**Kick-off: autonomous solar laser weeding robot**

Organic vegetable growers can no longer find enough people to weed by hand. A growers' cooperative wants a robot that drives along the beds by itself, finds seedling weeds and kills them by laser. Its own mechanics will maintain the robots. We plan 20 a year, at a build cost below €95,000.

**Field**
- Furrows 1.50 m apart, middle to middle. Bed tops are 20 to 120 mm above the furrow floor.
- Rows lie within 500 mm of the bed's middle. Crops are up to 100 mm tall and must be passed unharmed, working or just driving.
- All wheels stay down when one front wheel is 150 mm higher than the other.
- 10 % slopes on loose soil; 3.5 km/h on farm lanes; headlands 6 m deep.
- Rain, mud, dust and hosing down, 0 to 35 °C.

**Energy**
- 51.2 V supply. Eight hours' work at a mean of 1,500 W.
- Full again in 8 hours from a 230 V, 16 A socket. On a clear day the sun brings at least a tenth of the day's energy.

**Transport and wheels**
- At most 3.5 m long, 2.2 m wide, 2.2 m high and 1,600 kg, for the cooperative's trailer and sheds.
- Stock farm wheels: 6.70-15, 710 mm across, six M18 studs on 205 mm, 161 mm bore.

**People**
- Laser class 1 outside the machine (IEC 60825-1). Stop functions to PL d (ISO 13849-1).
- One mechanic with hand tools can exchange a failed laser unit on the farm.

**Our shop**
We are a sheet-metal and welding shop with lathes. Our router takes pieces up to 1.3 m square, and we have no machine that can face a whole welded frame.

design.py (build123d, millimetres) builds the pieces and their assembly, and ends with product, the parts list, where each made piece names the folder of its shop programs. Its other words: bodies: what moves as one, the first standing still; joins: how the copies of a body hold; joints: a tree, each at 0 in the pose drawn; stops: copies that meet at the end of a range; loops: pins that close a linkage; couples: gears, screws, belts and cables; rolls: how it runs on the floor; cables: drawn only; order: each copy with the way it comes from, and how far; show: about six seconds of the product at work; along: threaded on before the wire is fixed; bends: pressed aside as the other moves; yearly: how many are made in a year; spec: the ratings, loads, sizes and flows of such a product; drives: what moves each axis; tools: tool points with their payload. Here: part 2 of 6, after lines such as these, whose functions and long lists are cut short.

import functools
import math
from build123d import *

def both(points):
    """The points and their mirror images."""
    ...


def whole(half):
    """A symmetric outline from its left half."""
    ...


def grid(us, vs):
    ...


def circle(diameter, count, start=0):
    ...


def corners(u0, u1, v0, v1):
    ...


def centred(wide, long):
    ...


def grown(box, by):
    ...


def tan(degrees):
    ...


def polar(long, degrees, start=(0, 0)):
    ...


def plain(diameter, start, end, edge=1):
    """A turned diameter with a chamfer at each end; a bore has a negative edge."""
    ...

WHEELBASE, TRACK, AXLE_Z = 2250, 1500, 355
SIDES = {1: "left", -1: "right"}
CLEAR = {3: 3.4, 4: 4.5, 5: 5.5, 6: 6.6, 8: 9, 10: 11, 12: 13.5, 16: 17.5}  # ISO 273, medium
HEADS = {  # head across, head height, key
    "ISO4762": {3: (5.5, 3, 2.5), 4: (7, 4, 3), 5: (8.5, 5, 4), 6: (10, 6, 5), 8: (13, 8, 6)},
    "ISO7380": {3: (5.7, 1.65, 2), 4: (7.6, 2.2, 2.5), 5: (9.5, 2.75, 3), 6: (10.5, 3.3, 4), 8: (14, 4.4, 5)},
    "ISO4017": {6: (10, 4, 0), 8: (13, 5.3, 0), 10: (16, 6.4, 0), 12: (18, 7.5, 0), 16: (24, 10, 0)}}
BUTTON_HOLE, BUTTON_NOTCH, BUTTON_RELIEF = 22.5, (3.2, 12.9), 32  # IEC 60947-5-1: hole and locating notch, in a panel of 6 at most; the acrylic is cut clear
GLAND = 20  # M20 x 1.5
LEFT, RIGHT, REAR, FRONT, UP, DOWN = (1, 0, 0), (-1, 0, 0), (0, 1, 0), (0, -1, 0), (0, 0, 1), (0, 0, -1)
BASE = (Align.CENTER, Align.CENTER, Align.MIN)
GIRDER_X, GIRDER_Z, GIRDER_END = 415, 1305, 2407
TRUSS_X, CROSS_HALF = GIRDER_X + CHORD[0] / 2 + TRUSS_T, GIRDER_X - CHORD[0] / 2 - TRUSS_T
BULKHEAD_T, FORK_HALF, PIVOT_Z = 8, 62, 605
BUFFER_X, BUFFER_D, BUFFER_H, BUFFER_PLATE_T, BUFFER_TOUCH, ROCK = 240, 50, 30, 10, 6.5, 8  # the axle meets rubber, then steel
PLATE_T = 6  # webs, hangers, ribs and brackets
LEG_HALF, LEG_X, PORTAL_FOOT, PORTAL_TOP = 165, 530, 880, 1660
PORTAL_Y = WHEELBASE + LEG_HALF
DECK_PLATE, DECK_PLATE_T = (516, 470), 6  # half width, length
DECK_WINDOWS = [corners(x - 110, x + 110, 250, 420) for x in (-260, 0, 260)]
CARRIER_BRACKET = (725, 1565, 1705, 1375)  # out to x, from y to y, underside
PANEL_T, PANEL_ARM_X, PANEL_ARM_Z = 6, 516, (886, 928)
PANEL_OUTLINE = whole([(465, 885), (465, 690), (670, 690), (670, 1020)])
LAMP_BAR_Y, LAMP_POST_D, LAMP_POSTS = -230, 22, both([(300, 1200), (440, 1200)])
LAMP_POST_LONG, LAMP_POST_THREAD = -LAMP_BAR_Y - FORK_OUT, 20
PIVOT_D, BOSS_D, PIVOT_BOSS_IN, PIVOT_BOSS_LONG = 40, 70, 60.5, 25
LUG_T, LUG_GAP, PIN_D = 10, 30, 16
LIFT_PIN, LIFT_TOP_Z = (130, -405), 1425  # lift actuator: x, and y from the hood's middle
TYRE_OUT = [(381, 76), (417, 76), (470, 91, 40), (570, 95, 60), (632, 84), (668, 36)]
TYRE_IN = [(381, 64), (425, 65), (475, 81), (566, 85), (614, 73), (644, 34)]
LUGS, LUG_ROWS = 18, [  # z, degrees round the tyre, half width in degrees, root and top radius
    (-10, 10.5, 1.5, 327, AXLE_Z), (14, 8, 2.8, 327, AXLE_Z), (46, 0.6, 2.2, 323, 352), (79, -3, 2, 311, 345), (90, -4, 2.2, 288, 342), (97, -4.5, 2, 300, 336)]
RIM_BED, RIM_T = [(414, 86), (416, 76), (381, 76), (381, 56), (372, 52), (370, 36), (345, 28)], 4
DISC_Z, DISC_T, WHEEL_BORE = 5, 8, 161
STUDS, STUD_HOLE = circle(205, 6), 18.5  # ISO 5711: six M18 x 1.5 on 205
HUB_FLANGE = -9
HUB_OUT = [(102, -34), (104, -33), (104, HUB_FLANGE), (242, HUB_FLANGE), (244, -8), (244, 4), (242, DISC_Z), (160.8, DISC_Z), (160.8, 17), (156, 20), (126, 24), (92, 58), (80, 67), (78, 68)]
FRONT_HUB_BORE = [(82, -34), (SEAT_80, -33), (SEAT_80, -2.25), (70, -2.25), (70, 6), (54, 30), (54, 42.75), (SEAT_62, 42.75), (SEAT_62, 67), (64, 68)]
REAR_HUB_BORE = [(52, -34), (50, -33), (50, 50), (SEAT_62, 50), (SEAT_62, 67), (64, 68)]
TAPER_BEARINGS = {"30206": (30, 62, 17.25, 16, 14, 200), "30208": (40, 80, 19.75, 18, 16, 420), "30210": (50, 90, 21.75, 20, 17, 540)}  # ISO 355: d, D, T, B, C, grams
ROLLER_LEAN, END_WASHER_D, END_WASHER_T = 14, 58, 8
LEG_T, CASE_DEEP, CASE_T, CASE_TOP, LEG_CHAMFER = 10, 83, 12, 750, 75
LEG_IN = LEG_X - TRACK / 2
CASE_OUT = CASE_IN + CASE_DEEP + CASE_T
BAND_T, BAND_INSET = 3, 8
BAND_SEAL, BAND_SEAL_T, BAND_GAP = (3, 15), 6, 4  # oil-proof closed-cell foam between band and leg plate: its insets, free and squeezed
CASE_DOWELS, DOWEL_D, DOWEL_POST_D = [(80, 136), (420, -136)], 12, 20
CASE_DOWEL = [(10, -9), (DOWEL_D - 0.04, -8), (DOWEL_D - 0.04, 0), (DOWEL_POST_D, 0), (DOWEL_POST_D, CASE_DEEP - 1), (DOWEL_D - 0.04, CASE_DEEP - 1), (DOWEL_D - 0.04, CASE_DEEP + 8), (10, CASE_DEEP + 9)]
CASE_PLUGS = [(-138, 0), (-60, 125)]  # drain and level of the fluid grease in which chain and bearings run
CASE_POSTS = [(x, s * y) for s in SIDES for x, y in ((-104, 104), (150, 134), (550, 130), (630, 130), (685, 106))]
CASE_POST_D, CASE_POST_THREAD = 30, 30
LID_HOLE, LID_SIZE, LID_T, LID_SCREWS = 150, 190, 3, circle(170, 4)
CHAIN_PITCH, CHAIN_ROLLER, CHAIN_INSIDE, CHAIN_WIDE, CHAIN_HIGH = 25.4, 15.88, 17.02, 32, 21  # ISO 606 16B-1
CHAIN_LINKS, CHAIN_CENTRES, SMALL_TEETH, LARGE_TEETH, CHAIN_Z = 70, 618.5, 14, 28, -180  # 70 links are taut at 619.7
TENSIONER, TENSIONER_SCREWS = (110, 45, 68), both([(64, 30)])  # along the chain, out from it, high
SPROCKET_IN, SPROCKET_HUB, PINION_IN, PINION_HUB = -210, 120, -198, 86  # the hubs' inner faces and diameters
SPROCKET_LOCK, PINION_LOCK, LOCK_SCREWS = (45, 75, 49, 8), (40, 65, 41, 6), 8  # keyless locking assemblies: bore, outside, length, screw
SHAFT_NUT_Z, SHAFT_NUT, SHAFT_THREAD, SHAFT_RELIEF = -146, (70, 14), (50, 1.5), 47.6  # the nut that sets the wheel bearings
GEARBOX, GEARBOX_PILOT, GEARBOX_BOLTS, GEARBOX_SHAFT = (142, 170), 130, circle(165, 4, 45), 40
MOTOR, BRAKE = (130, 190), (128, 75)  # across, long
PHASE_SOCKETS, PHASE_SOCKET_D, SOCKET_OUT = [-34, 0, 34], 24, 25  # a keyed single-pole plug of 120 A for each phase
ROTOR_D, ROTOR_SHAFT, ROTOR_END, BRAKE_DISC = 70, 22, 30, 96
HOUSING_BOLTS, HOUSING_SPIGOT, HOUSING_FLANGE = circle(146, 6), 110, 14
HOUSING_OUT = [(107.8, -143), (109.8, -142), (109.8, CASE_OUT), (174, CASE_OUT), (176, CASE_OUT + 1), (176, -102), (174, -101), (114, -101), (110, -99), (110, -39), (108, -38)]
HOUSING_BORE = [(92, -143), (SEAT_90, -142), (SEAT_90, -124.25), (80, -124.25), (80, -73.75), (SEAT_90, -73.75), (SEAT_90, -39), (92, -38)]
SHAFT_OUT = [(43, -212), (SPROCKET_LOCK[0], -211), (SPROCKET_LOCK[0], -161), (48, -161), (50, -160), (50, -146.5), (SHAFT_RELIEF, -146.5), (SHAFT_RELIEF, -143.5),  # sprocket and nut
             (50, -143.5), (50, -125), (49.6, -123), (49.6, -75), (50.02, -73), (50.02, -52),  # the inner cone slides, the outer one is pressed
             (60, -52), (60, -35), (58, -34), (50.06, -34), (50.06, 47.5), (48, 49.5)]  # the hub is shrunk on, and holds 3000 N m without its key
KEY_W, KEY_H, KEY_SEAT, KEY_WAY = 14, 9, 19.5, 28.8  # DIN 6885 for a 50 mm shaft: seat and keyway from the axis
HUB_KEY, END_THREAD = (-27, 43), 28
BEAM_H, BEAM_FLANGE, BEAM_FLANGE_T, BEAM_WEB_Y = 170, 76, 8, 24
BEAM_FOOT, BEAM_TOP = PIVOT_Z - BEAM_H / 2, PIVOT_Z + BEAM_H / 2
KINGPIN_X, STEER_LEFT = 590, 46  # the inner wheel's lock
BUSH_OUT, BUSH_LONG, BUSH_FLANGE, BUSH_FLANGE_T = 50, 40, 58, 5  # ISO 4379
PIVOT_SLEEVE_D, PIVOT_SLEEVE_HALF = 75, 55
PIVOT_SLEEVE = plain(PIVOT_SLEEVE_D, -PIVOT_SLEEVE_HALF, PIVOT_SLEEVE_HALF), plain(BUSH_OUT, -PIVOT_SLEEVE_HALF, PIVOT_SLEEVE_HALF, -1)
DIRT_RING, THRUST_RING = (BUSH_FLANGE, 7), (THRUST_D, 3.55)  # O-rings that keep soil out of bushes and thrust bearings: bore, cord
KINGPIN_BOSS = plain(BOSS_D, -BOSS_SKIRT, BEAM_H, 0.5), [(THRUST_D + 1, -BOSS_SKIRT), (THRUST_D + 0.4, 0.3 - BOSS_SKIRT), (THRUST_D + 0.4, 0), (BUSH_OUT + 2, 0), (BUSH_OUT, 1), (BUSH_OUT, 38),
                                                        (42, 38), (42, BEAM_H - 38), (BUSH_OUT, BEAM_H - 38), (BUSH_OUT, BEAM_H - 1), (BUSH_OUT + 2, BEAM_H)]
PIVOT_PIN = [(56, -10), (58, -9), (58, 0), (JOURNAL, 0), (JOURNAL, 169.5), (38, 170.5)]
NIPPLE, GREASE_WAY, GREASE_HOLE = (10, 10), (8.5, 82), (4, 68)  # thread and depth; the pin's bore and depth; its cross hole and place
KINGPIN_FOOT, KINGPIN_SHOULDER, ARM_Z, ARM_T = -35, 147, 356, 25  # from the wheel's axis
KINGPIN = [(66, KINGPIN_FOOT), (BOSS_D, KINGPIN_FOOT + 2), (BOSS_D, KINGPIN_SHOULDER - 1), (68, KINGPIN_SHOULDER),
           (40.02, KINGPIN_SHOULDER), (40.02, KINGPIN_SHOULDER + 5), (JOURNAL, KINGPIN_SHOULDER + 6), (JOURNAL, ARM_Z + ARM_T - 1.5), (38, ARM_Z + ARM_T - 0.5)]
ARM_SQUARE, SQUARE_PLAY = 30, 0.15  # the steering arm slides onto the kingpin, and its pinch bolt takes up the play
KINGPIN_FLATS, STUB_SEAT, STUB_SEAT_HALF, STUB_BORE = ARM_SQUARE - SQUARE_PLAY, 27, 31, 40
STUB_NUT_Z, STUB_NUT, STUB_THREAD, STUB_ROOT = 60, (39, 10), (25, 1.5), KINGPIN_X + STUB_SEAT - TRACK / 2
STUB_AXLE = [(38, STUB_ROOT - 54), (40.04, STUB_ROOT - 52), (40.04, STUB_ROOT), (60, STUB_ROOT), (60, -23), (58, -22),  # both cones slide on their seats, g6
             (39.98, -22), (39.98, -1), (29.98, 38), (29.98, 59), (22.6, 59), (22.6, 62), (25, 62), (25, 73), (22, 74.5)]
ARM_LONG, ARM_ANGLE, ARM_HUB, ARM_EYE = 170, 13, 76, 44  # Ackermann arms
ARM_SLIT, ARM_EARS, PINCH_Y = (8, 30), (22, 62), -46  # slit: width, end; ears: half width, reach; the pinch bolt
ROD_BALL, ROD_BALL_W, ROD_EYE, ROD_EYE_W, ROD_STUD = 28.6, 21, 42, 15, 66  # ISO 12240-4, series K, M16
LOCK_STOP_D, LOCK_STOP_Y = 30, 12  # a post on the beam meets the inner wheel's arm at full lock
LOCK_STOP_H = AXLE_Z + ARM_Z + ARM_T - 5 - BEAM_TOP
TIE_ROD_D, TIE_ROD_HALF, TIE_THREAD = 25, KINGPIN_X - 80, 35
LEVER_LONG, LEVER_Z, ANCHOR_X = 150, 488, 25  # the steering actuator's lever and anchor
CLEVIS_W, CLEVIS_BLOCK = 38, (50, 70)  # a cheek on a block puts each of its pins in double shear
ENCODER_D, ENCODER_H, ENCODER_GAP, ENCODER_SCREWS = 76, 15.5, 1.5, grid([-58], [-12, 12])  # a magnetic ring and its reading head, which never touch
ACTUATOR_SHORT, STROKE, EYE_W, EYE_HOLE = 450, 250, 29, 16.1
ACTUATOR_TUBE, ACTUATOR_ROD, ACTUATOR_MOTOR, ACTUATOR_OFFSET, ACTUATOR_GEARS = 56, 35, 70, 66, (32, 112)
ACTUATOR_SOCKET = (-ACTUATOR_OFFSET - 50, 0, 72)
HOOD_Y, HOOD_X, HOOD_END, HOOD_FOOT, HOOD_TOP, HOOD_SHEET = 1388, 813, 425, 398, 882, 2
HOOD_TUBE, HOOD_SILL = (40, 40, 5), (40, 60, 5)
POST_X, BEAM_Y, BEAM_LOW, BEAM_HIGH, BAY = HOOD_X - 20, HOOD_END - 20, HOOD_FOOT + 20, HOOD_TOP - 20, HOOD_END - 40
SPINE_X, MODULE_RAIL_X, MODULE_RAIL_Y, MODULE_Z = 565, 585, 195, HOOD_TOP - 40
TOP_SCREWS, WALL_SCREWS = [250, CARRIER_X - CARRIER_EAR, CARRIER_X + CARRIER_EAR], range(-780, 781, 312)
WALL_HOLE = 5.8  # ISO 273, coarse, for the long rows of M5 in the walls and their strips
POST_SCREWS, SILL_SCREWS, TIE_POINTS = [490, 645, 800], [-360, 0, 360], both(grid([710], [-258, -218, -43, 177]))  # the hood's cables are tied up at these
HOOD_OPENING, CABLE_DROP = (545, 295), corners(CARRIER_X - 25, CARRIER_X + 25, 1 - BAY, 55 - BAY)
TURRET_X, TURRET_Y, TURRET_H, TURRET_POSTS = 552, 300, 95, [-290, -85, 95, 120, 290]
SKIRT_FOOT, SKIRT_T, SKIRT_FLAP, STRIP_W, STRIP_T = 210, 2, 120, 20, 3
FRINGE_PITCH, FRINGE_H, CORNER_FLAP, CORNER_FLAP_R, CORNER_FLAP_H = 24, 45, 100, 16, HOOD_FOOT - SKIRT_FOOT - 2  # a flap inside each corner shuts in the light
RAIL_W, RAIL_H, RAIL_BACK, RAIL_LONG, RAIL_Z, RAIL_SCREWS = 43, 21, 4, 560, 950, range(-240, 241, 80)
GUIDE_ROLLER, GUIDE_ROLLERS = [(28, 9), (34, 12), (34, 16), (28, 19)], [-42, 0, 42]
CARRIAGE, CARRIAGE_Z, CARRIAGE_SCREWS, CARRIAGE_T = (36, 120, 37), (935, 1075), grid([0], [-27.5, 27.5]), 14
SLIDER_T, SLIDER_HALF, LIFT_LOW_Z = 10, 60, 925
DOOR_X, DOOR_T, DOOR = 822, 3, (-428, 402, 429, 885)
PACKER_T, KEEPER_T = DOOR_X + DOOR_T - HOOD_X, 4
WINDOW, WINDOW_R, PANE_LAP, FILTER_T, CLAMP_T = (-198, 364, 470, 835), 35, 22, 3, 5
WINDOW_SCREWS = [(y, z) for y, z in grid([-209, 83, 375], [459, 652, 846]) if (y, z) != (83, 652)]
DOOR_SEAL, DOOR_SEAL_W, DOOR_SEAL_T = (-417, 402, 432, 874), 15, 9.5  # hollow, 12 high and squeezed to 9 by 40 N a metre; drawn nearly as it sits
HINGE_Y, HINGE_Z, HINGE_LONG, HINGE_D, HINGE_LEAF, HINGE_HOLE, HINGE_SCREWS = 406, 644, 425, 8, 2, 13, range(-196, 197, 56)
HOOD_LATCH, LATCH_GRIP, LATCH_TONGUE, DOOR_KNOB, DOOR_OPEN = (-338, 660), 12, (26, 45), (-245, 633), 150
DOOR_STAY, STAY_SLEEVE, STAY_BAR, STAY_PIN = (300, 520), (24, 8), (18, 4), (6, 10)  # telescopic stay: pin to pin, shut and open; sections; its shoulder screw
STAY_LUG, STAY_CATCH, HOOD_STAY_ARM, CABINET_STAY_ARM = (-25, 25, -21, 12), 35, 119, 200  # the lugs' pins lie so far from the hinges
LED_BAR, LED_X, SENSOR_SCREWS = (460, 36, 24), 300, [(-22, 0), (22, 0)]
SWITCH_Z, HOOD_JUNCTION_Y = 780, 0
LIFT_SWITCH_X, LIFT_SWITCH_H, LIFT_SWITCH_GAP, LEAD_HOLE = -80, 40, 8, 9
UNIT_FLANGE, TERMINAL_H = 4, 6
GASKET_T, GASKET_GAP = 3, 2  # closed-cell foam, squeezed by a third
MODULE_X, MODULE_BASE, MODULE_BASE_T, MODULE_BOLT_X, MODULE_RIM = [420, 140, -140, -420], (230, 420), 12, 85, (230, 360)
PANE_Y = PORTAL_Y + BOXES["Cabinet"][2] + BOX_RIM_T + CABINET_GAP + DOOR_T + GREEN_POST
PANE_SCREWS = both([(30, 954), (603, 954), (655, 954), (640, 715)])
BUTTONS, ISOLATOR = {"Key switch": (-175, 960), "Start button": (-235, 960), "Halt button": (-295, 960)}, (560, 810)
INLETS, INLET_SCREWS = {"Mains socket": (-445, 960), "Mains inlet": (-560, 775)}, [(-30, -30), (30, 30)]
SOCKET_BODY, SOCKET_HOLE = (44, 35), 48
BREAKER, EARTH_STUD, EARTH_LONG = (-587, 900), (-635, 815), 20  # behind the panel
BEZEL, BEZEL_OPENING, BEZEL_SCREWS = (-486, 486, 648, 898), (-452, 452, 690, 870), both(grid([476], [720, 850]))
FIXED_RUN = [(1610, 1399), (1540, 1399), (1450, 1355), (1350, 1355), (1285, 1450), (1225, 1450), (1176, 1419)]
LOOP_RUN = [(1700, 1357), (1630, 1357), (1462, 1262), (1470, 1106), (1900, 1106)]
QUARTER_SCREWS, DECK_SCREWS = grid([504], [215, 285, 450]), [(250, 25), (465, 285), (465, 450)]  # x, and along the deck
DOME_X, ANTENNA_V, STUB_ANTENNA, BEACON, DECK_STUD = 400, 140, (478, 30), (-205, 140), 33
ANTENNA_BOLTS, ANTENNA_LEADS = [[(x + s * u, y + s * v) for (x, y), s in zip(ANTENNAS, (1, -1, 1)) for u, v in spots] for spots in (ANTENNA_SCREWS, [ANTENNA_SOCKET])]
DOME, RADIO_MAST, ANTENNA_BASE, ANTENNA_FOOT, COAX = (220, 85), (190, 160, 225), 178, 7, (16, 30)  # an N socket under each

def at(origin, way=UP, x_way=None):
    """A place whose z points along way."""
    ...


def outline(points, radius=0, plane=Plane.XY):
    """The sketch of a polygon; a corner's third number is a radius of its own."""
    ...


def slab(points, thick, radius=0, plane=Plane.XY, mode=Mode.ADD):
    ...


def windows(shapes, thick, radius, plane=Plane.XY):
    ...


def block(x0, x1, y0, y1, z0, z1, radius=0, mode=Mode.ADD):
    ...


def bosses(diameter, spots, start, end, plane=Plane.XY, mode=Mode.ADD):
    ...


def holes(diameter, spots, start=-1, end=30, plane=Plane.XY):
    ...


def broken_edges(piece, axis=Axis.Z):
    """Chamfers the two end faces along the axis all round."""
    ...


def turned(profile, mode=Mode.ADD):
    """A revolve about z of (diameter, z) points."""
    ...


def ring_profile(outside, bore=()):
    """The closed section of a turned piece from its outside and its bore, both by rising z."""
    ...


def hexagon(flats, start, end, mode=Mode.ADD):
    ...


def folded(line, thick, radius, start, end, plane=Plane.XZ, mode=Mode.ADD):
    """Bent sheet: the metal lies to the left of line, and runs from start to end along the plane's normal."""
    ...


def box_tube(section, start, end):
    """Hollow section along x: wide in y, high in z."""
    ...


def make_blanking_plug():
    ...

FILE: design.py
def make_deck_plate():
    with BuildPart() as plate:
        block(-DECK_PLATE[0], DECK_PLATE[0], 0, DECK_PLATE[1], 0, DECK_PLATE_T, 10)
        windows(DECK_WINDOWS, DECK_PLATE_T, 25)
        holes(6, both(DECK_SCREWS + QUARTER_SCREWS))
        holes(CLEAR[12], [STUB_ANTENNA, BEACON])
        holes(CLEAR[6], ANTENNA_BOLTS)
        holes(COAX[0] + 8, ANTENNA_LEADS)
    return plate.part


def make_carrier_bracket():
    out, y0, y1, _ = CARRIER_BRACKET
    with BuildPart() as plate:
        slab([(TRUSS_X, y0), (out, y0, 10), (out, y1, 10), (600, y1, 10), (TRUSS_X + 40, y0 + 70, 10), (TRUSS_X, y0 + 70)], PLATE_T)
        holes(6, carrier_ears(FIXED_RUN[0], -1) + carrier_ears(LOOP_RUN[0], -1))
    return plate.part


def make_panel_arm():
    with BuildPart() as arm:
        block(PORTAL_Y, PANE_Y - PANEL_T, *PANEL_ARM_Z, 0, PLATE_T)
    return arm.part


def make_control_panel():
    with BuildPart() as panel:
        slab(PANEL_OUTLINE, PANEL_T, 12)
        windows([corners(110, 470, 915, 995)], PANEL_T, 15)
        holes(BUTTON_HOLE, [*BUTTONS.values(), ISOLATOR, INLETS["Mains inlet"]])
        windows([corners(x - BUTTON_NOTCH[0] / 2, x + BUTTON_NOTCH[0] / 2, z, z + BUTTON_NOTCH[1]) for x, z in BUTTONS.values()], PANEL_T, 0)
        holes(SOCKET_HOLE, [INLETS["Mains socket"]])
        holes(6, PANE_SCREWS + BEZEL_SCREWS)
        holes(5, inlet_screws() + unit_screws("Mains breaker", BREAKER))
    return panel.part


def make_lamp_post():
    with BuildPart() as post:
        turned(ring_profile(plain(LAMP_POST_D, 0, LAMP_POST_LONG)))
        holes(8, [(0, 0)], LAMP_POST_LONG - LAMP_POST_THREAD, LAMP_POST_LONG)
    return post.part


# ---- Wheels and hubs


def two_sided(half):
    return [*half, *[(p[0], -p[1], *p[2:]) for p in reversed(half) if p[1]]]


def make_tyre():
    sections = []
    for z, turn, half, root, top in LUG_ROWS:
        edges = [(r, math.radians(turn + s * wide)) for s in SIDES for r, wide in ((root, half + 0.9), (top, half))[::s]]
        sections.append(outline([(r * math.cos(a), r * math.sin(a)) for r, a in edges], plane=Plane.XY.offset(z)).face())
    with BuildPart() as lug:
        loft(sections, ruled=True)
    with BuildPart() as tyre:
        turned(two_sided(TYRE_OUT) + two_sided(TYRE_IN)[::-1])
        add([Rot(0, 0, 180 * k / LUGS) * (lug.part.mirror(Plane.XY) if k % 2 else lug.part) for k in range(2 * LUGS)])
    return tyre.part


def make_rim():
    inside = [(406, 86), (406, 80), *[(d - 2 * RIM_T, z + RIM_T) for d, z in RIM_BED[2:]]]
    well, face = inside[-1][0], DISC_Z + DISC_T
    with BuildPart() as rim:
        turned([(WHEEL_BORE, DISC_Z), (268, DISC_Z, 10), (well + 2, -20), (well + 2, -10), (274, face, 18), (WHEEL_BORE, face)])
        with BuildSketch(Plane.XY.offset(-30)):
            for turn in range(0, 360, 90):
                SlotArc(CenterArc((0, 0), well / 2, turn + 25, 40), 34)
        extrude(amount=60, mode=Mode.SUBTRACT)
        holes(STUD_HOLE, STUDS)
        turned(two_sided(RIM_BED) + two_sided(inside)[::-1])
        bosses(8, [(0, 0)], 0, 42, Plane((0, well / 2 + 0.5, 20), z_dir=(0, -1, 1.2)))  # valve
    return rim.part


def make_wheel_stud():
    with BuildPart() as stud:
        turned([(0, -6), (28, -6), (28, 0), (STUD_HOLE + 0.04, 0), (STUD_HOLE + 0.04, 12), (18, 13), (18, 44), (16, 45), (0, 45)])
    return stud.part


def make_wheel_nut():
    with BuildPart() as nut:
        turned([(0, 0), (32, 0), (32, 3), (24, 6), (0, 6)])
        hexagon(24, 0, 18)
        holes(18, [(0, 0)])
    return nut.part


def make_front_hub():
    with BuildPart() as hub:
        turned(ring_profile(HUB_OUT, FRONT_HUB_BORE))
        holes(STUD_HOLE, STUDS, HUB_FLANGE, DISC_Z)
    return hub.part


def make_rear_hub():
    with BuildPart() as hub:
        turned(ring_profile(HUB_OUT, REAR_HUB_BORE))
        holes(STUD_HOLE, STUDS, HUB_FLANGE, DISC_Z)
        block(0, KEY_WAY, -KEY_W / 2, KEY_W / 2, HUB_OUT[0][1], HUB_OUT[-1][1], mode=Mode.SUBTRACT)
    return hub.part


def make_hub_cap():
    with BuildPart() as cap:
        turned([(59.6, -7), (62.02, -7), (62.02, 0), (72, 0), (72, 3), (66, 4), (65, 20, 6), (0, 21), (0, 19.8), (59.6, 18.8, 5)])
    return cap.part


def make_end_washer():
    with BuildPart() as washer:
        Cylinder(END_WASHER_D / 2, END_WASHER_T, align=BASE)
        holes(CLEAR[12], [(0, 0)])
    return washer.part


def taper_ring(number, cup):
    """The cup's back lies on z = 0, the cone's at z = T. The cone carries rollers and cage, drawn as one ring"""
    bore, outer, wide, cone_wide, cup_wide, _ = TAPER_BEARINGS[number]
    flare, roller, front = 2 * tan(ROLLER_LEAN), (outer - bore) / 4.4, wide - cone_wide
    small = outer - 5 - cup_wide * flare
    with BuildPart() as ring:
        if cup:
            turned([(small, 0), (outer, 0, 1), (outer, cup_wide), (outer - 5, cup_wide)])
        else:
            race = small - 2 * roller
            turned([(bore, front), (race + front * flare, front), (race + wide * flare, wide), (bore, wide, 1)])
            track = Pos(small / 2, 0, 0) * Rot(0, ROLLER_LEAN, 0) * Pos(-roller / 2 - 0.04, 0, cup_wide / 2 + 1)
            turned([(2 * p.X, p.Z) for p in [(track * Pos(u, 0, v)).position for u, v in corners(*centred(roller, 0.7 * cone_wide))]])
    return ring.part


def make_cup_30206():
    return taper_ring("30206", True)


def make_cone_30206():
    return taper_ring("30206", False)


def make_cup_30208():
    return taper_ring("30208", True)


def make_cone_30208():
    return taper_ring("30208", False)


def make_cup_30210():
    return taper_ring("30210", True)


def make_cone_30210():
    return taper_ring("30210", False)


def lip_seal(shaft, outer):
    with BuildPart() as seal:
        turned([(shaft + 3, 0), (outer, 0), (outer, 8), (outer - 4, 8), (outer - 4, 2), (shaft + 6, 2), (shaft + 5, 7), (shaft, 7), (shaft, 5.5)])
    return seal.part


def make_hub_seal():
    return lip_seal(60, 80)


def make_shaft_seal():
    return lip_seal(60, 90)


# ---- Rear legs


def case_side(inset):
    """Half the chain case's outline, from under the axle to above the gearbox."""
    half, top, cut = LEG_HALF - inset, CASE_TOP - inset, LEG_CHAMFER - inset / 2
    return [(-half, half - cut), (cut - half, half), (top - cut, half), (top, half - cut)]


def make_leg_plate():
    with BuildPart() as plate:
        slab(two_sided([*[(*p, 15) for p in case_side(0)[:2]], (GIRDER_Z - AXLE_Z, LEG_HALF)]), LEG_T)
        broken_edges(plate)
        holes(LID_HOLE, [(0, 0)])
        holes(GEARBOX_PILOT + 0.4, [(CHAIN_CENTRES, 0)])
        holes(CLEAR[12], [(CHAIN_CENTRES + u, v) for u, v in GEARBOX_BOLTS])
        holes(CLEAR[16], CASE_POSTS)
        holes(6, LID_SCREWS)
        holes(DOWEL_D, CASE_DOWELS)
        holes(GLAND, CASE_PLUGS)
    return plate.part


def make_case_plate():
    with BuildPart() as plate:
        slab(two_sided(case_side(0)), CASE_T, 15)
        holes(HOUSING_SPIGOT + 0.2, [(0, 0)])
        holes(12, HOUSING_BOLTS)
        holes(DOWEL_D, CASE_DOWELS)
        windows([[(CHAIN_CENTRES + u, v) for u, v in corners(*centred(LID_HOLE, LID_HOLE))]], CASE_T, 16)  # for the gearmotor's bolts and sprocket
        holes(6, [(CHAIN_CENTRES + u, v) for u, v in LID_SCREWS])
        holes(6, [tuple((tensioner_place(s) * Pos(*spot)).position)[:2] for s in SIDES for spot in TENSIONER_SCREWS])
    return plate.part


def make_case_band():
    side = case_side(BAND_INSET)
    line = [(x, side[1][1] - y) for x, y in [(side[0][0], 0), *side, (side[-1][0], 0)]]
    with BuildPart() as band:
        folded(line, BAND_T, BAND_T, (BAND_GAP - CASE_DEEP) / 2, (CASE_DEEP - BAND_GAP) / 2)
    return band.part


def make_band_seal():
    with BuildPart() as seal:
        for inset, mode in zip(BAND_SEAL, (Mode.ADD, Mode.SUBTRACT)):
            slab(two_sided(case_side(inset)), BAND_SEAL_T, 8, mode=mode)
    return seal.part


def make_case_dowel():
    with BuildPart() as dowel:
        turned(ring_profile(CASE_DOWEL))
    return dowel.part


def make_case_plug():
    return make_blanking_plug()


def make_case_post():
    with BuildPart() as post:
        turned(ring_profile(plain(CASE_POST_D, 0, CASE_DEEP)))
        holes(16, [(0, 0)], CASE_DEEP - CASE_POST_THREAD, CASE_DEEP)
    return post.part


def make_tail_lug():
    bolts = stay_bolts("Front tail stay")
    root, z = TRACK / 2 + CASE_OUT, round(bolts[0][1])
    with BuildPart() as lug:
        slab([(root, z - 30), (root + 80, z - 22, 8), (root + 80, z + 24, 8), (root, z + 30)], BULKHEAD_T)
        holes(6, bolts)
    return lug.part


def make_case_lid():
    with BuildPart() as lid:
        block(-LID_SIZE / 2, LID_SIZE / 2, -LID_SIZE / 2, LID_SIZE / 2, 0, LID_T, 40)
        holes(CLEAR[6], LID_SCREWS)
    return lid.part


def make_case_gasket():
    return sheet_frame(centred(LID_SIZE, LID_SIZE), (LID_SIZE - LID_HOLE) / 2, GASKET_T, 40, CLEAR[6], LID_SCREWS, 16)


def tensioner_place(strand):
    """On the case plate, at the back of a strand's middle; y points away from the chain."""
    large, small = pitch_radius(LARGE_TEETH), pitch_radius(SMALL_TEETH)
    leave = strand * math.acos((large - small) / CHAIN_CENTRES)
    out = Vector(math.cos(leave), math.sin(leave))
    return at(Vector(CHAIN_CENTRES / 2, 0, CASE_OUT - CASE_T) + out * (large + small + CHAIN_HIGH) / 2, DOWN, (-out.Y, out.X, 0))


def make_chain_tensioner():
    long, deep, high = TENSIONER
    with BuildPart() as tensioner:
        block(-long / 2 - 18, long / 2 + 18, 15, deep, 0, UNIT_FLANGE, 4)
        block(-long / 2, long / 2, 15, deep, 0, high, 2)
        slab([(-50, 15), (-50, 8), (-12, 0, 60), (12, 0, 60), (50, 8), (50, 15)], CHAIN_WIDE, plane=Plane.XY.offset(high - CHAIN_WIDE))  # shoe
        holes(CLEAR[6], TENSIONER_SCREWS)
    return tensioner.part


def make_bearing_housing():
    with BuildPart() as housing:
        turned(ring_profile(HOUSING_OUT, HOUSING_BORE))
        holes(CLEAR[12], HOUSING_BOLTS, CASE_OUT, CASE_OUT + HOUSING_FLANGE)
    return housing.part


def key_body(mode=Mode.ADD):
    with BuildSketch(Plane.YZ.offset(KEY_SEAT)) as shape:
        with Locations((0, sum(HUB_KEY) / 2)):
            SlotOverall(HUB_KEY[1] - HUB_KEY[0], KEY_W, rotation=90)
    extrude(shape.sketch, amount=KEY_H, mode=mode)


def make_wheel_shaft():
    end = SHAFT_OUT[-1][1]
    with BuildPart() as shaft:
        turned(ring_profile(SHAFT_OUT))
        holes(12, [(0, 0)], end - END_THREAD, end)
        key_body(Mode.SUBTRACT)
    return shaft.part


def bearing_nut(bore, outside, high):
    with BuildPart() as nut:
        turned(ring_profile(plain(outside, 0, high), [(bore, 0), (bore, high)]))
        with PolarLocations(outside / 2, 4):
            Box(4, 5, 3 * high, mode=Mode.SUBTRACT)
    return nut.part


def make_shaft_nut():
    return bearing_nut(SHAFT_THREAD[0], *SHAFT_NUT)


def make_hub_key():
    with BuildPart() as key:
        key_body()
    return key.part


def pitch_radius(teeth):
    return CHAIN_PITCH / 2 / math.sin(math.pi / teeth)


def sprocket(teeth, hub, start, lock):
    r, seat = pitch_radius(teeth), CHAIN_ROLLER / 2 + 0.15
    gap = outline([(r - 2 * seat, 0, seat), (r + 14, (14 + 2 * seat) * tan(30)), (r + 14, -(14 + 2 * seat) * tan(30))], plane=Plane.XY.offset(CHAIN_Z - 8))
    with BuildPart() as wheel:
        turned([(0, CHAIN_Z - 8), (2 * r - 6, CHAIN_Z - 8), (2 * r + 10, CHAIN_Z - 5), (2 * r + 10, CHAIN_Z + 5), (2 * r - 6, CHAIN_Z + 8), (0, CHAIN_Z + 8)])
        extrude([Rot(0, 0, 360 * k / teeth) * gap.face() for k in range(teeth)], amount=16, dir=UP, mode=Mode.SUBTRACT)
        bosses(hub, [(0, 0)], start, start + lock[2])
        holes(lock[1], [(0, 0)], start, start + lock[2])
    return wheel.part


def make_wheel_sprocket():
    return sprocket(LARGE_TEETH, SPROCKET_HUB, SPROCKET_IN, SPROCKET_LOCK)


def make_motor_sprocket():
    return sprocket(SMALL_TEETH, PINION_HUB, PINION_IN, PINION_LOCK)


def locking_assembly(bore, outside, long, screw):
    """Two slit cones that a ring of screws draws together, so that they clamp shaft and hub. Drawn as one"""
    (head, high, key), spots = HEADS["ISO4762"][screw], circle((bore + outside) / 2, LOCK_SCREWS, 180 / LOCK_SCREWS)
    with BuildPart() as lock:
        turned(ring_profile(plain(outside, 0, long, 0.5), plain(bore, 0, long, -0.5)))
        block(0, outside, -1, 1, 0, long, mode=Mode.SUBTRACT)
        bosses(head, spots, long, long + high)
        holes(key, spots, long + high / 2, long + high)
    return lock.part


def make_sprocket_lock():
    return locking_assembly(*SPROCKET_LOCK)


def make_pinion_lock():
    return locking_assembly(*PINION_LOCK)


def chain_pins():
    """The pins of one half of the chain, from under the wheel's sprocket to above the motor's, each with the way outward."""
    large, small = pitch_radius(LARGE_TEETH), pitch_radius(SMALL_TEETH)
    leave = math.acos((large - small) / CHAIN_CENTRES)
    first, last = LARGE_TEETH * (math.pi - leave) / math.tau, CHAIN_LINKS / 2 - SMALL_TEETH * leave / math.tau
    for k in range(CHAIN_LINKS // 2 + 1):
        share = min(max((k - first) / (last - first), 0), 1)
        turn = math.pi - k * math.tau / LARGE_TEETH if share == 0 else (CHAIN_LINKS / 2 - k) * math.tau / SMALL_TEETH if share == 1 else leave
        out = Vector(math.cos(turn), round(math.sin(turn), 12))
        yield Vector(share * CHAIN_CENTRES, 0) + out * (large + share * (small - large)), out


def make_chain():
    edges = [two_sided([tuple(p + out * step)[:2] for p, out in chain_pins()]) for step in (CHAIN_HIGH / 2, -CHAIN_HIGH / 2, 0)]
    with BuildPart() as chain:
        for z in (-CHAIN_WIDE / 2, CHAIN_INSIDE / 2):  # the rows of link plates
            slab(edges[0], (CHAIN_WIDE - CHAIN_INSIDE) / 2, plane=Plane.XY.offset(CHAIN_Z + z))
            slab(edges[1], (CHAIN_WIDE - CHAIN_INSIDE) / 2, plane=Plane.XY.offset(CHAIN_Z + z), mode=Mode.SUBTRACT)
        bosses(CHAIN_ROLLER, edges[2], CHAIN_Z - CHAIN_INSIDE / 2, CHAIN_Z + CHAIN_INSIDE / 2)
    return chain.part


def make_gearbox():
    half, long = GEARBOX[0] / 2, GEARBOX[1]
    with BuildPart() as gearbox:
        bosses(GEARBOX[0] - 2, [(0, 0)], -long, 0)
        block(-half, half, -half, half, -22, 0, 8)
        block(-half, half, -half, half, -long, 30 - long, 8)
        bosses(GEARBOX_PILOT, [(0, 0)], 0, 6)
        turned([(0, -70.1), (100.2, -70.1), (100.2, -29.9), (50.1, -29.9), (50.1, 6), (0, 6)], Mode.SUBTRACT)
        holes(12, GEARBOX_BOLTS, -22, 0)
        holes(ROTOR_SHAFT + 0.1, [(0, 0)], -long, -70)
    return gearbox.part


def make_gearbox_shaft():
    shoulder, end = PINION_IN - LEG_IN, PINION_IN + PINION_LOCK[2] + 2 - LEG_IN
    with BuildPart() as shaft:
        turned([(0, -70), (100, -70), (100, -30), (50, -30), (50, shoulder), (GEARBOX_SHAFT, shoulder), (GEARBOX_SHAFT, end - 1), (GEARBOX_SHAFT - 2, end), (0, end)])
    return shaft.part


def make_drive_motor():
    half, end = MOTOR[0] / 2, -GEARBOX[1] - MOTOR[1]
    with BuildPart() as motor:
        block(-half, half, -half, half, end, -GEARBOX[1], 18)
        windows([corners(u - 3, u + 3, s * (half - 5), s * (half + 1)) for s in SIDES for u in range(-36, 37, 12)], MOTOR[1] - 50, 0, Plane.XY.offset(end + 25))
        bosses(PHASE_SOCKET_D, grid(PHASE_SOCKETS, [end + 50]), half - 6, half + SOCKET_OUT, Plane.YZ)
        holes(ROTOR_D + 1.2, [(0, 0)], end + ROTOR_END - 0.1, -GEARBOX[1] - ROTOR_END + 0.1)
        holes(ROTOR_SHAFT + 0.06, [(0, 0)], end, 0)
    return motor.part


def make_motor_rotor():
    end = -GEARBOX[1] - MOTOR[1]
    with BuildPart() as rotor:
        bosses(ROTOR_SHAFT, [(0, 0)], end - 62, -70.6)
        bosses(ROTOR_D, [(0, 0)], end + ROTOR_END, -GEARBOX[1] - ROTOR_END)
        bosses(BRAKE_DISC, [(0, 0)], end - 14, end - 6)
    return rotor.part


def make_motor_brake():
    start = -GEARBOX[1] - MOTOR[1]
    with BuildPart() as brake:
        turned([(0, start), (BRAKE[0], start), (BRAKE[0], start - 50, 4), (70, start - 50), (70, start - BRAKE[1], 5), (0, start - BRAKE[1])])  # the encoder is under the cap
        bosses(18, [(0, start - 25)], BRAKE[0] / 2 - 3, MOTOR[0] / 2 + SOCKET_OUT, Plane.YZ)
        holes(ROTOR_SHAFT + 1, [(0, 0)], start - 64, start)
        holes(BRAKE_DISC + 2, [(0, 0)], start - 14.2, start - 5.8)
    return brake.part


# ---- Front axle and steering


def make_beam_flange():
    with BuildPart() as flange:
        block(20 - KINGPIN_X, KINGPIN_X - 20, -BEAM_FLANGE / 2, BEAM_FLANGE / 2, 0, BEAM_FLANGE_T)
        holes(BOSS_D + 0.2, both([(KINGPIN_X, 0)]))
        holes(5, both([(KINGPIN_X + u, v) for u, v in ENCODER_SCREWS]))  # in the lower flange they drain the beam
    return flange.part


def make_beam_web():
    half = KINGPIN_X - math.sqrt((BOSS_D / 2) ** 2 - BEAM_WEB_Y ** 2) - 0.1
    with BuildPart() as web:
        block(-half, half, BEAM_FLANGE_T - BEAM_H / 2, BEAM_H / 2 - BEAM_FLANGE_T, 0, PLATE_T)
        holes(PIVOT_SLEEVE_D + 0.4, [(0, 0)])
    return web.part


def make_pivot_sleeve():
    with BuildPart() as tube:
        turned(ring_profile(*PIVOT_SLEEVE))
    return tube.part


def make_kingpin_boss():
    with BuildPart() as boss:
        turned(ring_profile(*KINGPIN_BOSS))
        holes(NIPPLE[0], [(0, BEAM_H / 2)], 0, BOSS_D, Plane.XZ)
    return boss.part


def make_grease_nipple():
    with BuildPart() as nipple:
        turned([(0, -7), (NIPPLE[0], -7), (NIPPLE[0], 3), (4, 6), (6.5, 8), (4, 10), (0, 10)])
        hexagon(11, 0, 3)
    return nipple.part


def o_ring(bore, cord):
    with BuildPart() as ring:
        Torus((bore + cord) / 2, cord / 2)
    return ring.part


def make_dirt_ring():
    return o_ring(*DIRT_RING)


def make_thrust_ring():
    return o_ring(*THRUST_RING)


def make_lock_stop():
    with BuildPart() as post:
        Cylinder(LOCK_STOP_D / 2, LOCK_STOP_H, align=BASE)
    return post.part


def make_bronze_bush():
    with BuildPart() as bush:
        turned([(PIVOT_D, BUSH_FLANGE_T - BUSH_LONG), (BUSH_OUT - 1, BUSH_FLANGE_T - BUSH_LONG), (BUSH_OUT + 0.04, BUSH_FLANGE_T + 1 - BUSH_LONG), (BUSH_OUT + 0.04, 0),
                (BUSH_FLANGE, 0), (BUSH_FLANGE, BUSH_FLANGE_T), (PIVOT_D + 1, BUSH_FLANGE_T), (PIVOT_D, BUSH_FLANGE_T - 0.5)])
    return bush.part


def make_pivot_pin():
    with BuildPart() as pin:
        turned(ring_profile(PIVOT_PIN))
        holes(12, [(0, 0)], PIVOT_PIN[-1][1] - END_THREAD, PIVOT_PIN[-1][1])
        for size, deep in (NIPPLE, GREASE_WAY):
            holes(size, [(0, 0)], PIVOT_PIN[0][1], PIVOT_PIN[0][1] + deep)
        holes(GREASE_HOLE[0], [(0, GREASE_HOLE[1])], 0, PIVOT_D, Plane.YZ)
    return pin.part


def make_axle_buffer():
    with BuildPart() as buffer:
        turned([(0, -10), (10, -10), (10, 0), (BUFFER_D, 0), (BUFFER_D, BUFFER_H), (0, BUFFER_H)])
    return buffer.part


def make_kingpin():
    top = KINGPIN[-1][1]
    with BuildPart() as pin:
        turned(ring_profile(KINGPIN))
        holes(12, [(0, 0)], top - END_THREAD, top)
        with Locations(Pos(0, 0, ARM_Z)), PolarLocations((KINGPIN_FLATS + BOSS_D) / 2, 4):
            Box(BOSS_D, BOSS_D, ARM_T, align=BASE, mode=Mode.SUBTRACT)
        block(STUB_SEAT, BOSS_D, -BOSS_D, BOSS_D, -STUB_SEAT_HALF, STUB_SEAT_HALF, mode=Mode.SUBTRACT)
        holes(STUB_BORE, [(0, 0)], -BOSS_D, BOSS_D, Plane.YZ)
    return pin.part


def make_stub_axle():
    with BuildPart() as stub:
        turned(ring_profile(STUB_AXLE))
    return stub.part


def make_axle_nut():
    return bearing_nut(STUB_THREAD[0], *STUB_NUT)

def make_thrust_shaft_washer():
    with BuildPart() as washer:
        turned([(PIVOT_D, 0, 0.6), (60, 0), (60, 3.4), (PIVOT_D, 3.4)])
        with Locations(*[(x, y, 6.4) for x, y in circle(50, 18)]):
            Sphere(3.2)
    return washer.part


def make_thrust_housing_washer():
    with BuildPart() as washer:
        turned(corners(42, 60, 9.6, 13))
    return washer.part


def lever(hub, eye, long, thick, plane):
    """A flat lever along the plane's x, round at both ends."""
    lean = math.asin((hub - eye) / 2 / long)
    bosses(hub, [(0, 0)], 0, thick, plane)
    bosses(eye, [(long, 0)], 0, thick, plane)
    slab(two_sided([(x + d / 2 * math.sin(lean), d / 2 * math.cos(lean)) for x, d in ((0, hub), (long, eye))]), thick, plane=plane)


def arm_blank():
    half, reach = ARM_EARS
    with BuildPart() as blank:
        lever(ARM_HUB, ARM_EYE, ARM_LONG, ARM_T, Plane.XY.rotated((0, 0, 90 + ARM_ANGLE)))
        block(-half, half, -reach, 0, 0, ARM_T, 4)
        holes(ARM_SQUARE - 1, [(0, 0)])
        holes(16, [polar(ARM_LONG, 90 + ARM_ANGLE)])
    return blank.part


def make_steering_arm():
    (half, reach), (slit, end) = ARM_EARS, ARM_SLIT
    with BuildPart() as arm:
        add(arm_blank())
        block(*centred(ARM_SQUARE, ARM_SQUARE), 0, ARM_T, mode=Mode.SUBTRACT)
        block(-slit / 2, slit / 2, -reach, end, 0, ARM_T, mode=Mode.SUBTRACT)
        holes(slit, [(0, end)])
        holes(CLEAR[12], [(PINCH_Y, ARM_T / 2)], -half, half, Plane.YZ)
    return arm.part


def make_steering_lever():
    reach = BOSS_D / 2 + 6
    with BuildPart() as arm:
        slab([(8, -reach), (LEVER_LONG + 20, -19, 17), (LEVER_LONG + 20, 19, 17), (8, reach)], LUG_T)
        holes(BOSS_D + 0.2, [(0, 0)])
        holes(PIN_D, [(LEVER_LONG, 0)])
    return arm.part


def make_steering_anchor():
    root = LEVER_LONG - BEAM_WEB_Y - PLATE_T
    with BuildPart() as anchor:
        slab([(22, root), (-110, root), (-14, -22, 20), (22, -22, 20)], LUG_T)
        holes(PIN_D, [(0, 0)])
    return anchor.part


def make_clevis_cheek():
    half = CLEVIS_W / 2
    with BuildPart() as cheek:
        slab(whole([(half, -half - 1, 17), (half, CLEVIS_BLOCK[1] + 5, 4)]), LUG_T)
        holes(PIN_D, [(0, 0)])
    return cheek.part


def make_clevis_block():
    with BuildPart() as piece:
        block(-LUG_GAP / 2, LUG_GAP / 2, *CLEVIS_BLOCK, 0, LUG_GAP)
    return piece.part


def make_tie_rod():
    with BuildPart() as rod:
        Cylinder(TIE_ROD_D / 2, 2 * TIE_ROD_HALF)
        for s in SIDES:
            holes(16, [(0, 0)], s * TIE_ROD_HALF, s * (TIE_ROD_HALF - TIE_THREAD))
    return rod.part


def make_rod_end():
    with BuildPart() as eye:
        Cylinder(ROD_EYE / 2, ROD_EYE_W)
        bosses(14, [(0, 0)], 0, 26, Plane.YZ)
        bosses(16, [(0, 0)], 26, ROD_STUD, Plane.YZ)
        Sphere(ROD_BALL / 2 + 0.04, mode=Mode.SUBTRACT)
    return eye.part


def make_rod_end_ball():
    with BuildPart() as ball:
        Sphere(ROD_BALL / 2)
        Cylinder(ROD_BALL, ROD_BALL_W, mode=Mode.INTERSECT)
        holes(16, [(0, 0)], -ROD_BALL, ROD_BALL)
    return ball.part


def make_jam_nut():
    with BuildPart() as nut:
        hexagon(24, 0, 8)
        holes(16, [(0, 0)])
    return nut.part


def make_shoulder_screw():
    long = LUG_GAP + 2 * LUG_T
    with BuildPart() as screw:  # ISO 7379, 16 f9, M12; the shoulder stands on z = 0
        turned([(0, -18), (10.8, -18), (12, -17.4), (12, 0), (PIN_D - 0.04, 0), (PIN_D - 0.04, long), (24, long), (24, long + 10), (22, long + 11), (0, long + 11)])
        hexagon(8, long + 5, long + 11, Mode.SUBTRACT)
    return screw.part


def make_encoder_housing():
    with BuildPart() as head:
        block(-68, -44, -20, 20, BEAM_TOP - AXLE_Z - ARM_Z + ENCODER_H, 8, 3)
        block(-52, -ENCODER_D / 2 - ENCODER_GAP, -12, 12, 2, 13)
        holes(CLEAR[5], ENCODER_SCREWS, -10)
    return head.part


def make_encoder_rotor():
    with BuildPart() as ring:  # solid steel: it is also the collar on which a lifted wheel hangs
        turned(ring_profile(plain(ENCODER_D, 0, ENCODER_H, 0.5), plain(PIVOT_D, 0, ENCODER_H, -0.5)))
        holes(4, [(0, ENCODER_H / 2)], 0, ENCODER_D, Plane.YZ)
    return ring.part


def make_actuator_housing():
    low, high = ACTUATOR_GEARS
    with BuildPart() as housing:
        slab([(-18, -18, 17), (18, -18, 17), (18, low), (-18, low)], EYE_W, plane=Plane.XZ.offset(-EYE_W / 2))
        block(-ACTUATOR_OFFSET - 38, 38, -38, 38, low, high, 30)
        bosses(ACTUATOR_TUBE, [(0, 0)], high, ACTUATOR_SHORT - 40)
        bosses(ACTUATOR_MOTOR, [(-ACTUATOR_OFFSET, 0)], high, high + 130)
        bosses(15, [ACTUATOR_SOCKET[1:]], ACTUATOR_SOCKET[0], -ACTUATOR_OFFSET, Plane.YZ)
        holes(EYE_HOLE, [(0, 0)], -EYE_W, EYE_W, Plane.XZ)
        holes(ACTUATOR_ROD + 0.2, [(0, 0)], high + 3, ACTUATOR_SHORT)
        holes(44.2, [(0, 0)], high + 3, high + 23 + STROKE)  # the screw's nut runs here
    return housing.part


def make_actuator_rod():
    start = ACTUATOR_GEARS[1] + 3
    with BuildPart() as rod:
        turned([(0, start), (44, start), (44, start + 20), (ACTUATOR_ROD, start + 20), (ACTUATOR_ROD, ACTUATOR_SHORT + 18, 3), (0, ACTUATOR_SHORT + 18)])
        for s in SIDES:
            block(-20, 20, s * EYE_W / 2, s * 20, ACTUATOR_SHORT - 58, ACTUATOR_SHORT + 20, mode=Mode.SUBTRACT)
        holes(EYE_HOLE, [(0, ACTUATOR_SHORT)], -EYE_W, EYE_W, Plane.XZ)
    return rod.part


# ---- Hood and lift


def sheet_frame(outer, wide, thick, radius=3, hole=0, spots=(), inner_radius=None):
    """A flat frame, or with no width a full plate."""
    with BuildPart() as frame:
        block(*outer, 0, thick, radius)
        if wide:
            block(*grown(outer, -wide), 0, thick, inner_radius or radius, Mode.SUBTRACT)
        if spots:
            holes(hole, spots)
    return frame.part


def make_hood_beam():
    with BuildPart() as beam:
        box_tube(HOOD_TUBE, -HOOD_X, HOOD_X)
        holes(5, both(grid(TOP_SCREWS, [0])), 0)  # in the lower beams they drain the tube
        holes(5, grid(WALL_SCREWS, [0]) + [(LIFT_SWITCH_X + u, v) for u, v in SENSOR_SCREWS], 0, plane=Plane.XZ)
        holes(LEAD_HOLE, [(LIFT_SWITCH_X, 0)], -30, plane=Plane.XZ)
    return beam.part


def make_hood_side_beam():
    with BuildPart() as beam:
        box_tube(HOOD_TUBE, -BAY, BAY)
    return beam.part


def make_hood_sill():
    with BuildPart() as sill:
        box_tube(HOOD_SILL, -BAY, BAY)
        holes(5, grid(SILL_SCREWS, [BEAM_LOW - HOOD_FOOT - HOOD_SILL[1] / 2]), 0, plane=Plane.XZ)
    return sill.part


def make_hood_post():
    with BuildPart() as post:
        box_tube(HOOD_TUBE, HOOD_FOOT + HOOD_TUBE[1], MODULE_Z)
        holes(5, grid(POST_SCREWS, [0]), 0)
        holes(5, [(SWITCH_Z + u, v) for u, v in SENSOR_SCREWS], -30, 0)
    return post.part


def make_spine_beam():
    with BuildPart() as beam:
        box_tube(HOOD_TUBE, -BAY, BAY)
        holes(5, grid(TURRET_POSTS, [0]), 0)
        holes(5, unit_screws("Hood junction", (HOOD_JUNCTION_Y, 0)), -30, 0)
    return beam.part


def led_screws(middle=0):
    return [(middle + s * (LED_BAR[0] / 2 + 10), 0) for s in SIDES]


def make_module_rail():
    with BuildPart() as rail:
        box_tube(HOOD_TUBE, -MODULE_RAIL_X, MODULE_RAIL_X)
        holes(5, [(x + s * MODULE_BOLT_X, 0) for x in MODULE_X for s in SIDES], 0)
        holes(5, led_screws(LED_X) + led_screws(-LED_X) + SENSOR_SCREWS, -30, 0)
    return rail.part


def make_slider_plate():
    with BuildPart() as plate:
        slab(whole([(SLIDER_HALF, HOOD_TOP), (SLIDER_HALF, HOOD_TOP + 20), (35, CARRIAGE_Z[1] + 45, 10)]), SLIDER_T)
        holes(CLEAR[8], [(u, z + v) for z in CARRIAGE_Z for u, v in CARRIAGE_SCREWS])
    return plate.part


def make_lower_lift_lug():
    with BuildPart() as lug:
        slab(whole([(20, HOOD_TOP - LIFT_LOW_Z), (20, 22, 15)]), LUG_T)
        holes(PIN_D, [(0, 0)])
    return lug.part


def make_hinge_packer():
    with BuildPart() as packer:
        block(HINGE_Y + 4, HINGE_Y + 22, HINGE_Z - HINGE_LONG / 2, HINGE_Z + HINGE_LONG / 2, 0, PACKER_T, 2)
        broken_edges(packer)
        holes(3, hinge_screws(1))
    return packer.part


def make_latch_keeper():
    return sheet_frame((DOOR_SEAL[0] + DOOR_SEAL_W + 1, HOOD_LATCH[0] - 22, HOOD_LATCH[1] - 20, HOOD_LATCH[1] + 20), 0, KEEPER_T)


def make_hood_wall():
    with BuildPart() as wall:
        block(-HOOD_X, HOOD_X, HOOD_FOOT, HOOD_TOP, 0, HOOD_SHEET, 3)
        broken_edges(wall)
        holes(WALL_HOLE, grid(WALL_SCREWS, [BEAM_LOW, BEAM_HIGH]) + both(grid([POST_X], POST_SCREWS)) + [(LIFT_SWITCH_X + u, BEAM_HIGH + v) for u, v in SENSOR_SCREWS])
        holes(LEAD_HOLE, [(LIFT_SWITCH_X, BEAM_HIGH)])
    return wall.part


def make_hood_top():
    x0, x1, x2 = -SLIDER_HALF - 7, LIFT_PIN[0] - LUG_GAP, LIFT_PIN[0] + LUG_GAP
    notch = [(x0, -HOOD_END - 9), (x2, -HOOD_END - 9), (x2, 6 - BAY), (x1, 6 - BAY), (x1, -BEAM_Y - 3), (x0, -BEAM_Y - 3)]  # round the slider and the lugs
    with BuildPart() as top:
        block(-HOOD_X - 5, HOOD_X + 5, -HOOD_END - HOOD_SHEET, HOOD_END + HOOD_SHEET, 0, HOOD_SHEET, 3)
        windows([whole([(HOOD_OPENING[0], s * HOOD_OPENING[1]) for s in SIDES]), CABLE_DROP, notch, [(-x, -y) for x, y in notch]], HOOD_SHEET, 3)
        broken_edges(top)
        holes(CLEAR[5], both(grid(TOP_SCREWS, [-BEAM_Y, BEAM_Y]) + grid([SPINE_X], TURRET_POSTS)))
        holes(CLEAR[6], TIE_POINTS)
    return top.part


def make_turret_wall():
    with BuildPart() as wall:
        folded([(-TURRET_X, TURRET_Y), (-TURRET_X, 0), (TURRET_X, 0), (TURRET_X, TURRET_Y)], HOOD_SHEET, HOOD_SHEET, -TURRET_H / 2, TURRET_H / 2)
    return wall.part


def make_turret_lid():
    return sheet_frame((-SPINE_X - 12, SPINE_X + 12, -TURRET_Y - 5, TURRET_Y + 5), 0, HOOD_SHEET, 8, CLEAR[5], both(grid([SPINE_X], TURRET_POSTS)))


def spacer(diameter, long, size, stud):
    """A spacer with a stud below and a tapped hole above."""
    with BuildPart() as post:
        turned([(0, -stud), (size, -stud), (size, 0), (diameter, 0), (diameter, long), (size, long), (size, long - 2.5 * size), (0, long - 2.5 * size)])
    return post.part


def make_turret_post():
    return spacer(12, TURRET_H, 5, 8)


def make_end_skirt():
    with BuildPart() as skirt:
        block(-HOOD_X, HOOD_X, SKIRT_FOOT, BEAM_LOW + STRIP_W / 2, 0, SKIRT_T)
        slits = range(-6 * SKIRT_FLAP + SKIRT_FLAP // 4, HOOD_X - 50, SKIRT_FLAP)  # turned over, the second layer covers them
        fringe = range(slits[0] - 4 * FRINGE_PITCH, HOOD_X - 10, FRINGE_PITCH)
        windows([corners(x - 1, x + 1, 0, HOOD_FOOT - 30 if x in slits else SKIRT_FOOT + FRINGE_H) for x in fringe], SKIRT_T, 0)
        holes(CLEAR[5], grid(WALL_SCREWS, [BEAM_LOW]))
    return skirt.part


def make_side_skirt():
    with BuildPart() as skirt:
        slab(whole([(HOOD_END - 25, SKIRT_FOOT, 20), (HOOD_END + 5, HOOD_FOOT), (HOOD_END + 5, BEAM_LOW + STRIP_W / 2)]), SKIRT_T)
        holes(CLEAR[5], grid(SILL_SCREWS, [BEAM_LOW]))
    return skirt.part


def make_corner_flap():
    with BuildPart() as flap:
        folded([(0, CORNER_FLAP), (0, 0), (CORNER_FLAP, 0)], SKIRT_T, CORNER_FLAP_R, -CORNER_FLAP_H / 2, CORNER_FLAP_H / 2)
    return flap.part


def clamp_strip(half, hole, spots):
    return sheet_frame((-half, half, BEAM_LOW - STRIP_W / 2, BEAM_LOW + STRIP_W / 2), 0, STRIP_T, 3, hole, grid(spots, [BEAM_LOW]))


def make_end_strip():
    return clamp_strip(HOOD_X, WALL_HOLE, WALL_SCREWS)


def make_side_strip():
    return clamp_strip(HOOD_END, CLEAR[5], SILL_SCREWS)


def hinge_screws(leaf):
    return [(HINGE_Y + leaf * HINGE_HOLE, HINGE_Z + z) for z in HINGE_SCREWS]


def make_hood_door():
    with BuildPart() as door:
        block(*DOOR, 0, DOOR_T, 5)
        block(*WINDOW, 0, DOOR_T, WINDOW_R, Mode.SUBTRACT)
        holes(CLEAR[5], WINDOW_SCREWS)
        holes(3, hinge_screws(-1))
        holes(BUTTON_HOLE, [HOOD_LATCH])
        holes(5, [DOOR_KNOB])
    return door.part


def knob(diameter, high, size, stud):
    with BuildPart() as grip:
        turned([(0, -stud), (size, -stud), (size, 0), (0.7 * diameter, 0), (0.7 * diameter, high / 2), (diameter, high / 2), (diameter, high, 2), (0, high)])
    return grip.part


def make_door_knob():
    return knob(12, 22, 5, 5)


def make_stay_lug():
    return sheet_frame(STAY_LUG, 0, LUG_T, 3, 5, [(0, 0)])


def stay_eye(x):
    bosses(16, [(x, 0)], 0.2, STAY_PIN[1] - 0.2)
    holes(STAY_PIN[0] + 0.1, [(x, 0)])


def stay_length(section, start, end, play=0, mode=Mode.ADD):
    (wide, thick), middle = section, STAY_PIN[1] / 2
    block(start, end, -wide / 2 - play, wide / 2 + play, middle - thick / 2 - play, middle + thick / 2 + play, mode=mode)


def make_stay_sleeve():
    shut, out = DOOR_STAY
    with BuildPart() as sleeve:
        stay_length(STAY_SLEEVE, -10, shut - 15)
        stay_length(STAY_BAR, 14, shut, 0.1, Mode.SUBTRACT)
        block(STAY_CATCH - 15, STAY_CATCH + out - shut, -4.1, 4.1, STAY_PIN[1] / 2, STAY_PIN[1], mode=Mode.SUBTRACT)
        stay_eye(0)
    return sleeve.part


def make_stay_bar():
    with BuildPart() as bar:
        stay_length(STAY_BAR, 20, DOOR_STAY[0] + 10)
        block(STAY_CATCH - 10, STAY_CATCH, -4, 4, STAY_PIN[1] / 2, STAY_PIN[1] + 2)  # the catch: it stops and latches at the slot's end, and a thumb frees it
        stay_eye(DOOR_STAY[0])
    return bar.part


def make_stay_screw():
    d, long = STAY_PIN
    with BuildPart() as screw:  # ISO 7379, 6 f9, M5; the shoulder stands on z = 0
        turned([(0, -9.5), (4, -9.5), (5, -9), (5, 0), (d - 0.03, 0), (d - 0.03, long), (10, long), (10, long + 4), (9, long + 4.5), (0, long + 4.5)])
        hexagon(3, long + 2, long + 5, Mode.SUBTRACT)
    return screw.part


def make_filter_pane():
    return sheet_frame(grown(WINDOW, PANE_LAP), 0, FILTER_T, 8, 7, WINDOW_SCREWS)


def make_pane_clamp():
    return sheet_frame(grown(WINDOW, PANE_LAP), PANE_LAP, CLAMP_T, 8, 5, WINDOW_SCREWS, WINDOW_R)


def hollow_seal(outer, wide, high, wall=1.5):
    with BuildPart() as seal:  # the D section is drawn square
        add(sheet_frame(outer, wide, high))
        with Locations((0, 0, wall)):
            add(sheet_frame(grown(outer, -wall), wide - 2 * wall, high - 2 * wall), mode=Mode.SUBTRACT)
        holes(2, [((outer[2] + outer[3]) / 2, high / 2)], outer[0] + wide / 2, outer[0] + wide, Plane.YZ)  # vent
    return seal.part


def make_door_seal():
    return hollow_seal(DOOR_SEAL, DOOR_SEAL_W, DOOR_SEAL_T)


def knuckles(diameter, long, count, pinned, leaf):
    """Every other knuckle of a hinge along y, each with its tongue of the leaf; the pin is fast in the outer ones."""
    step = long / count
    for k in range(not pinned, count, 2):
        start, end = k * step - long / 2 + 0.1, (k + 1) * step - long / 2 - 0.1
        bosses(diameter, [(0, 0)], -start, -end, Plane.XZ)
        block(*leaf[:2], start, end, *leaf[2:])
    bosses(diameter / 2 + 0.1 * (not pinned), [(0, 0)], 0.1 - long / 2, long / 2 - 0.1, Plane.XZ, Mode.ADD if pinned else Mode.SUBTRACT)


def piano_leaf(way):
    low, high = -HINGE_D / 2, HINGE_LEAF - HINGE_D / 2
    with BuildPart() as leaf:
        block(way * (HINGE_D / 2 + 1), way * 20, -HINGE_LONG / 2, HINGE_LONG / 2, low, high)
        knuckles(HINGE_D - 0.2, HINGE_LONG, 15, way > 0, (0, way * HINGE_D, low, high))
        holes(CLEAR[3], grid([way * HINGE_HOLE], HINGE_SCREWS), low)
    return leaf.part


def make_hinge_frame_leaf():
    return piano_leaf(1)


def make_hinge_door_leaf():
    return piano_leaf(-1)


def make_latch_housing():
    with BuildPart() as housing:
        turned([(14.1, -LATCH_GRIP), (22, -LATCH_GRIP), (22, 0), (28, 0), (26, 4), (18.1, 4), (18.1, -2), (14.1, -2)])
    return housing.part


def make_latch_insert():
    with BuildPart() as insert:
        turned([(0, -LATCH_GRIP - 0.05), (14, -LATCH_GRIP - 0.05), (14, -1.95), (18, -1.95), (18, 0), (0, 0)])
        block(-4, 4, -4, 4, -LATCH_GRIP - 3, 12)  # 8 mm square for the key or wing, and the tongue
    return insert.part


def make_latch_wing():
    with BuildPart() as wing:
        turned([(0, 4.2), (26, 4.2), (22, 14, 2), (0, 14)])
        slab(whole([(10, 10), (30, 20, 3), (30, 32, 5)]), 8, plane=Plane.XZ.offset(-4))
        block(-4, 4, -4, 4, 0, 12, mode=Mode.SUBTRACT)
    return wing.part


def make_latch_tongue():
    face, half, long = -LATCH_GRIP - 0.05, LATCH_TONGUE[0] / 2, LATCH_TONGUE[1]
    with BuildPart() as tongue:
        block(-10, long, -half, half, face - 5, face, 5)
        windows([[(s * 2, face), (s * half, face), (s * half, face - 4.6)] for s in SIDES], long, 0, Plane.YZ.offset(14))  # ramps that draw the door in
        hexagon(10, face - 9, face - 5)
        block(-4, 4, -4, 4, -LATCH_GRIP - 3, 0, mode=Mode.SUBTRACT)
    return tongue.part


def make_panel_nut():
    with BuildPart() as nut:
        hexagon(27, 0, 4)
        holes(22, [(0, 0)])
    return nut.part


def roller_rail(raceway):
    """A channel; the raceway is (width, height)."""
    inside = [(wide / 2 + 0.05, z) for wide, z in [(raceway[0][0], RAIL_BACK), *raceway, (raceway[-1][0], RAIL_H)]]
    with BuildPart() as rail:
        block(*centred(RAIL_W, RAIL_LONG), 0, RAIL_H)
        slab(whole(inside), RAIL_LONG, plane=Plane.XZ.offset(-RAIL_LONG / 2), mode=Mode.SUBTRACT)
        holes(CLEAR[8], grid([0], RAIL_SCREWS))
    return rail.part


def make_profile_rail():
    return roller_rail(GUIDE_ROLLER)
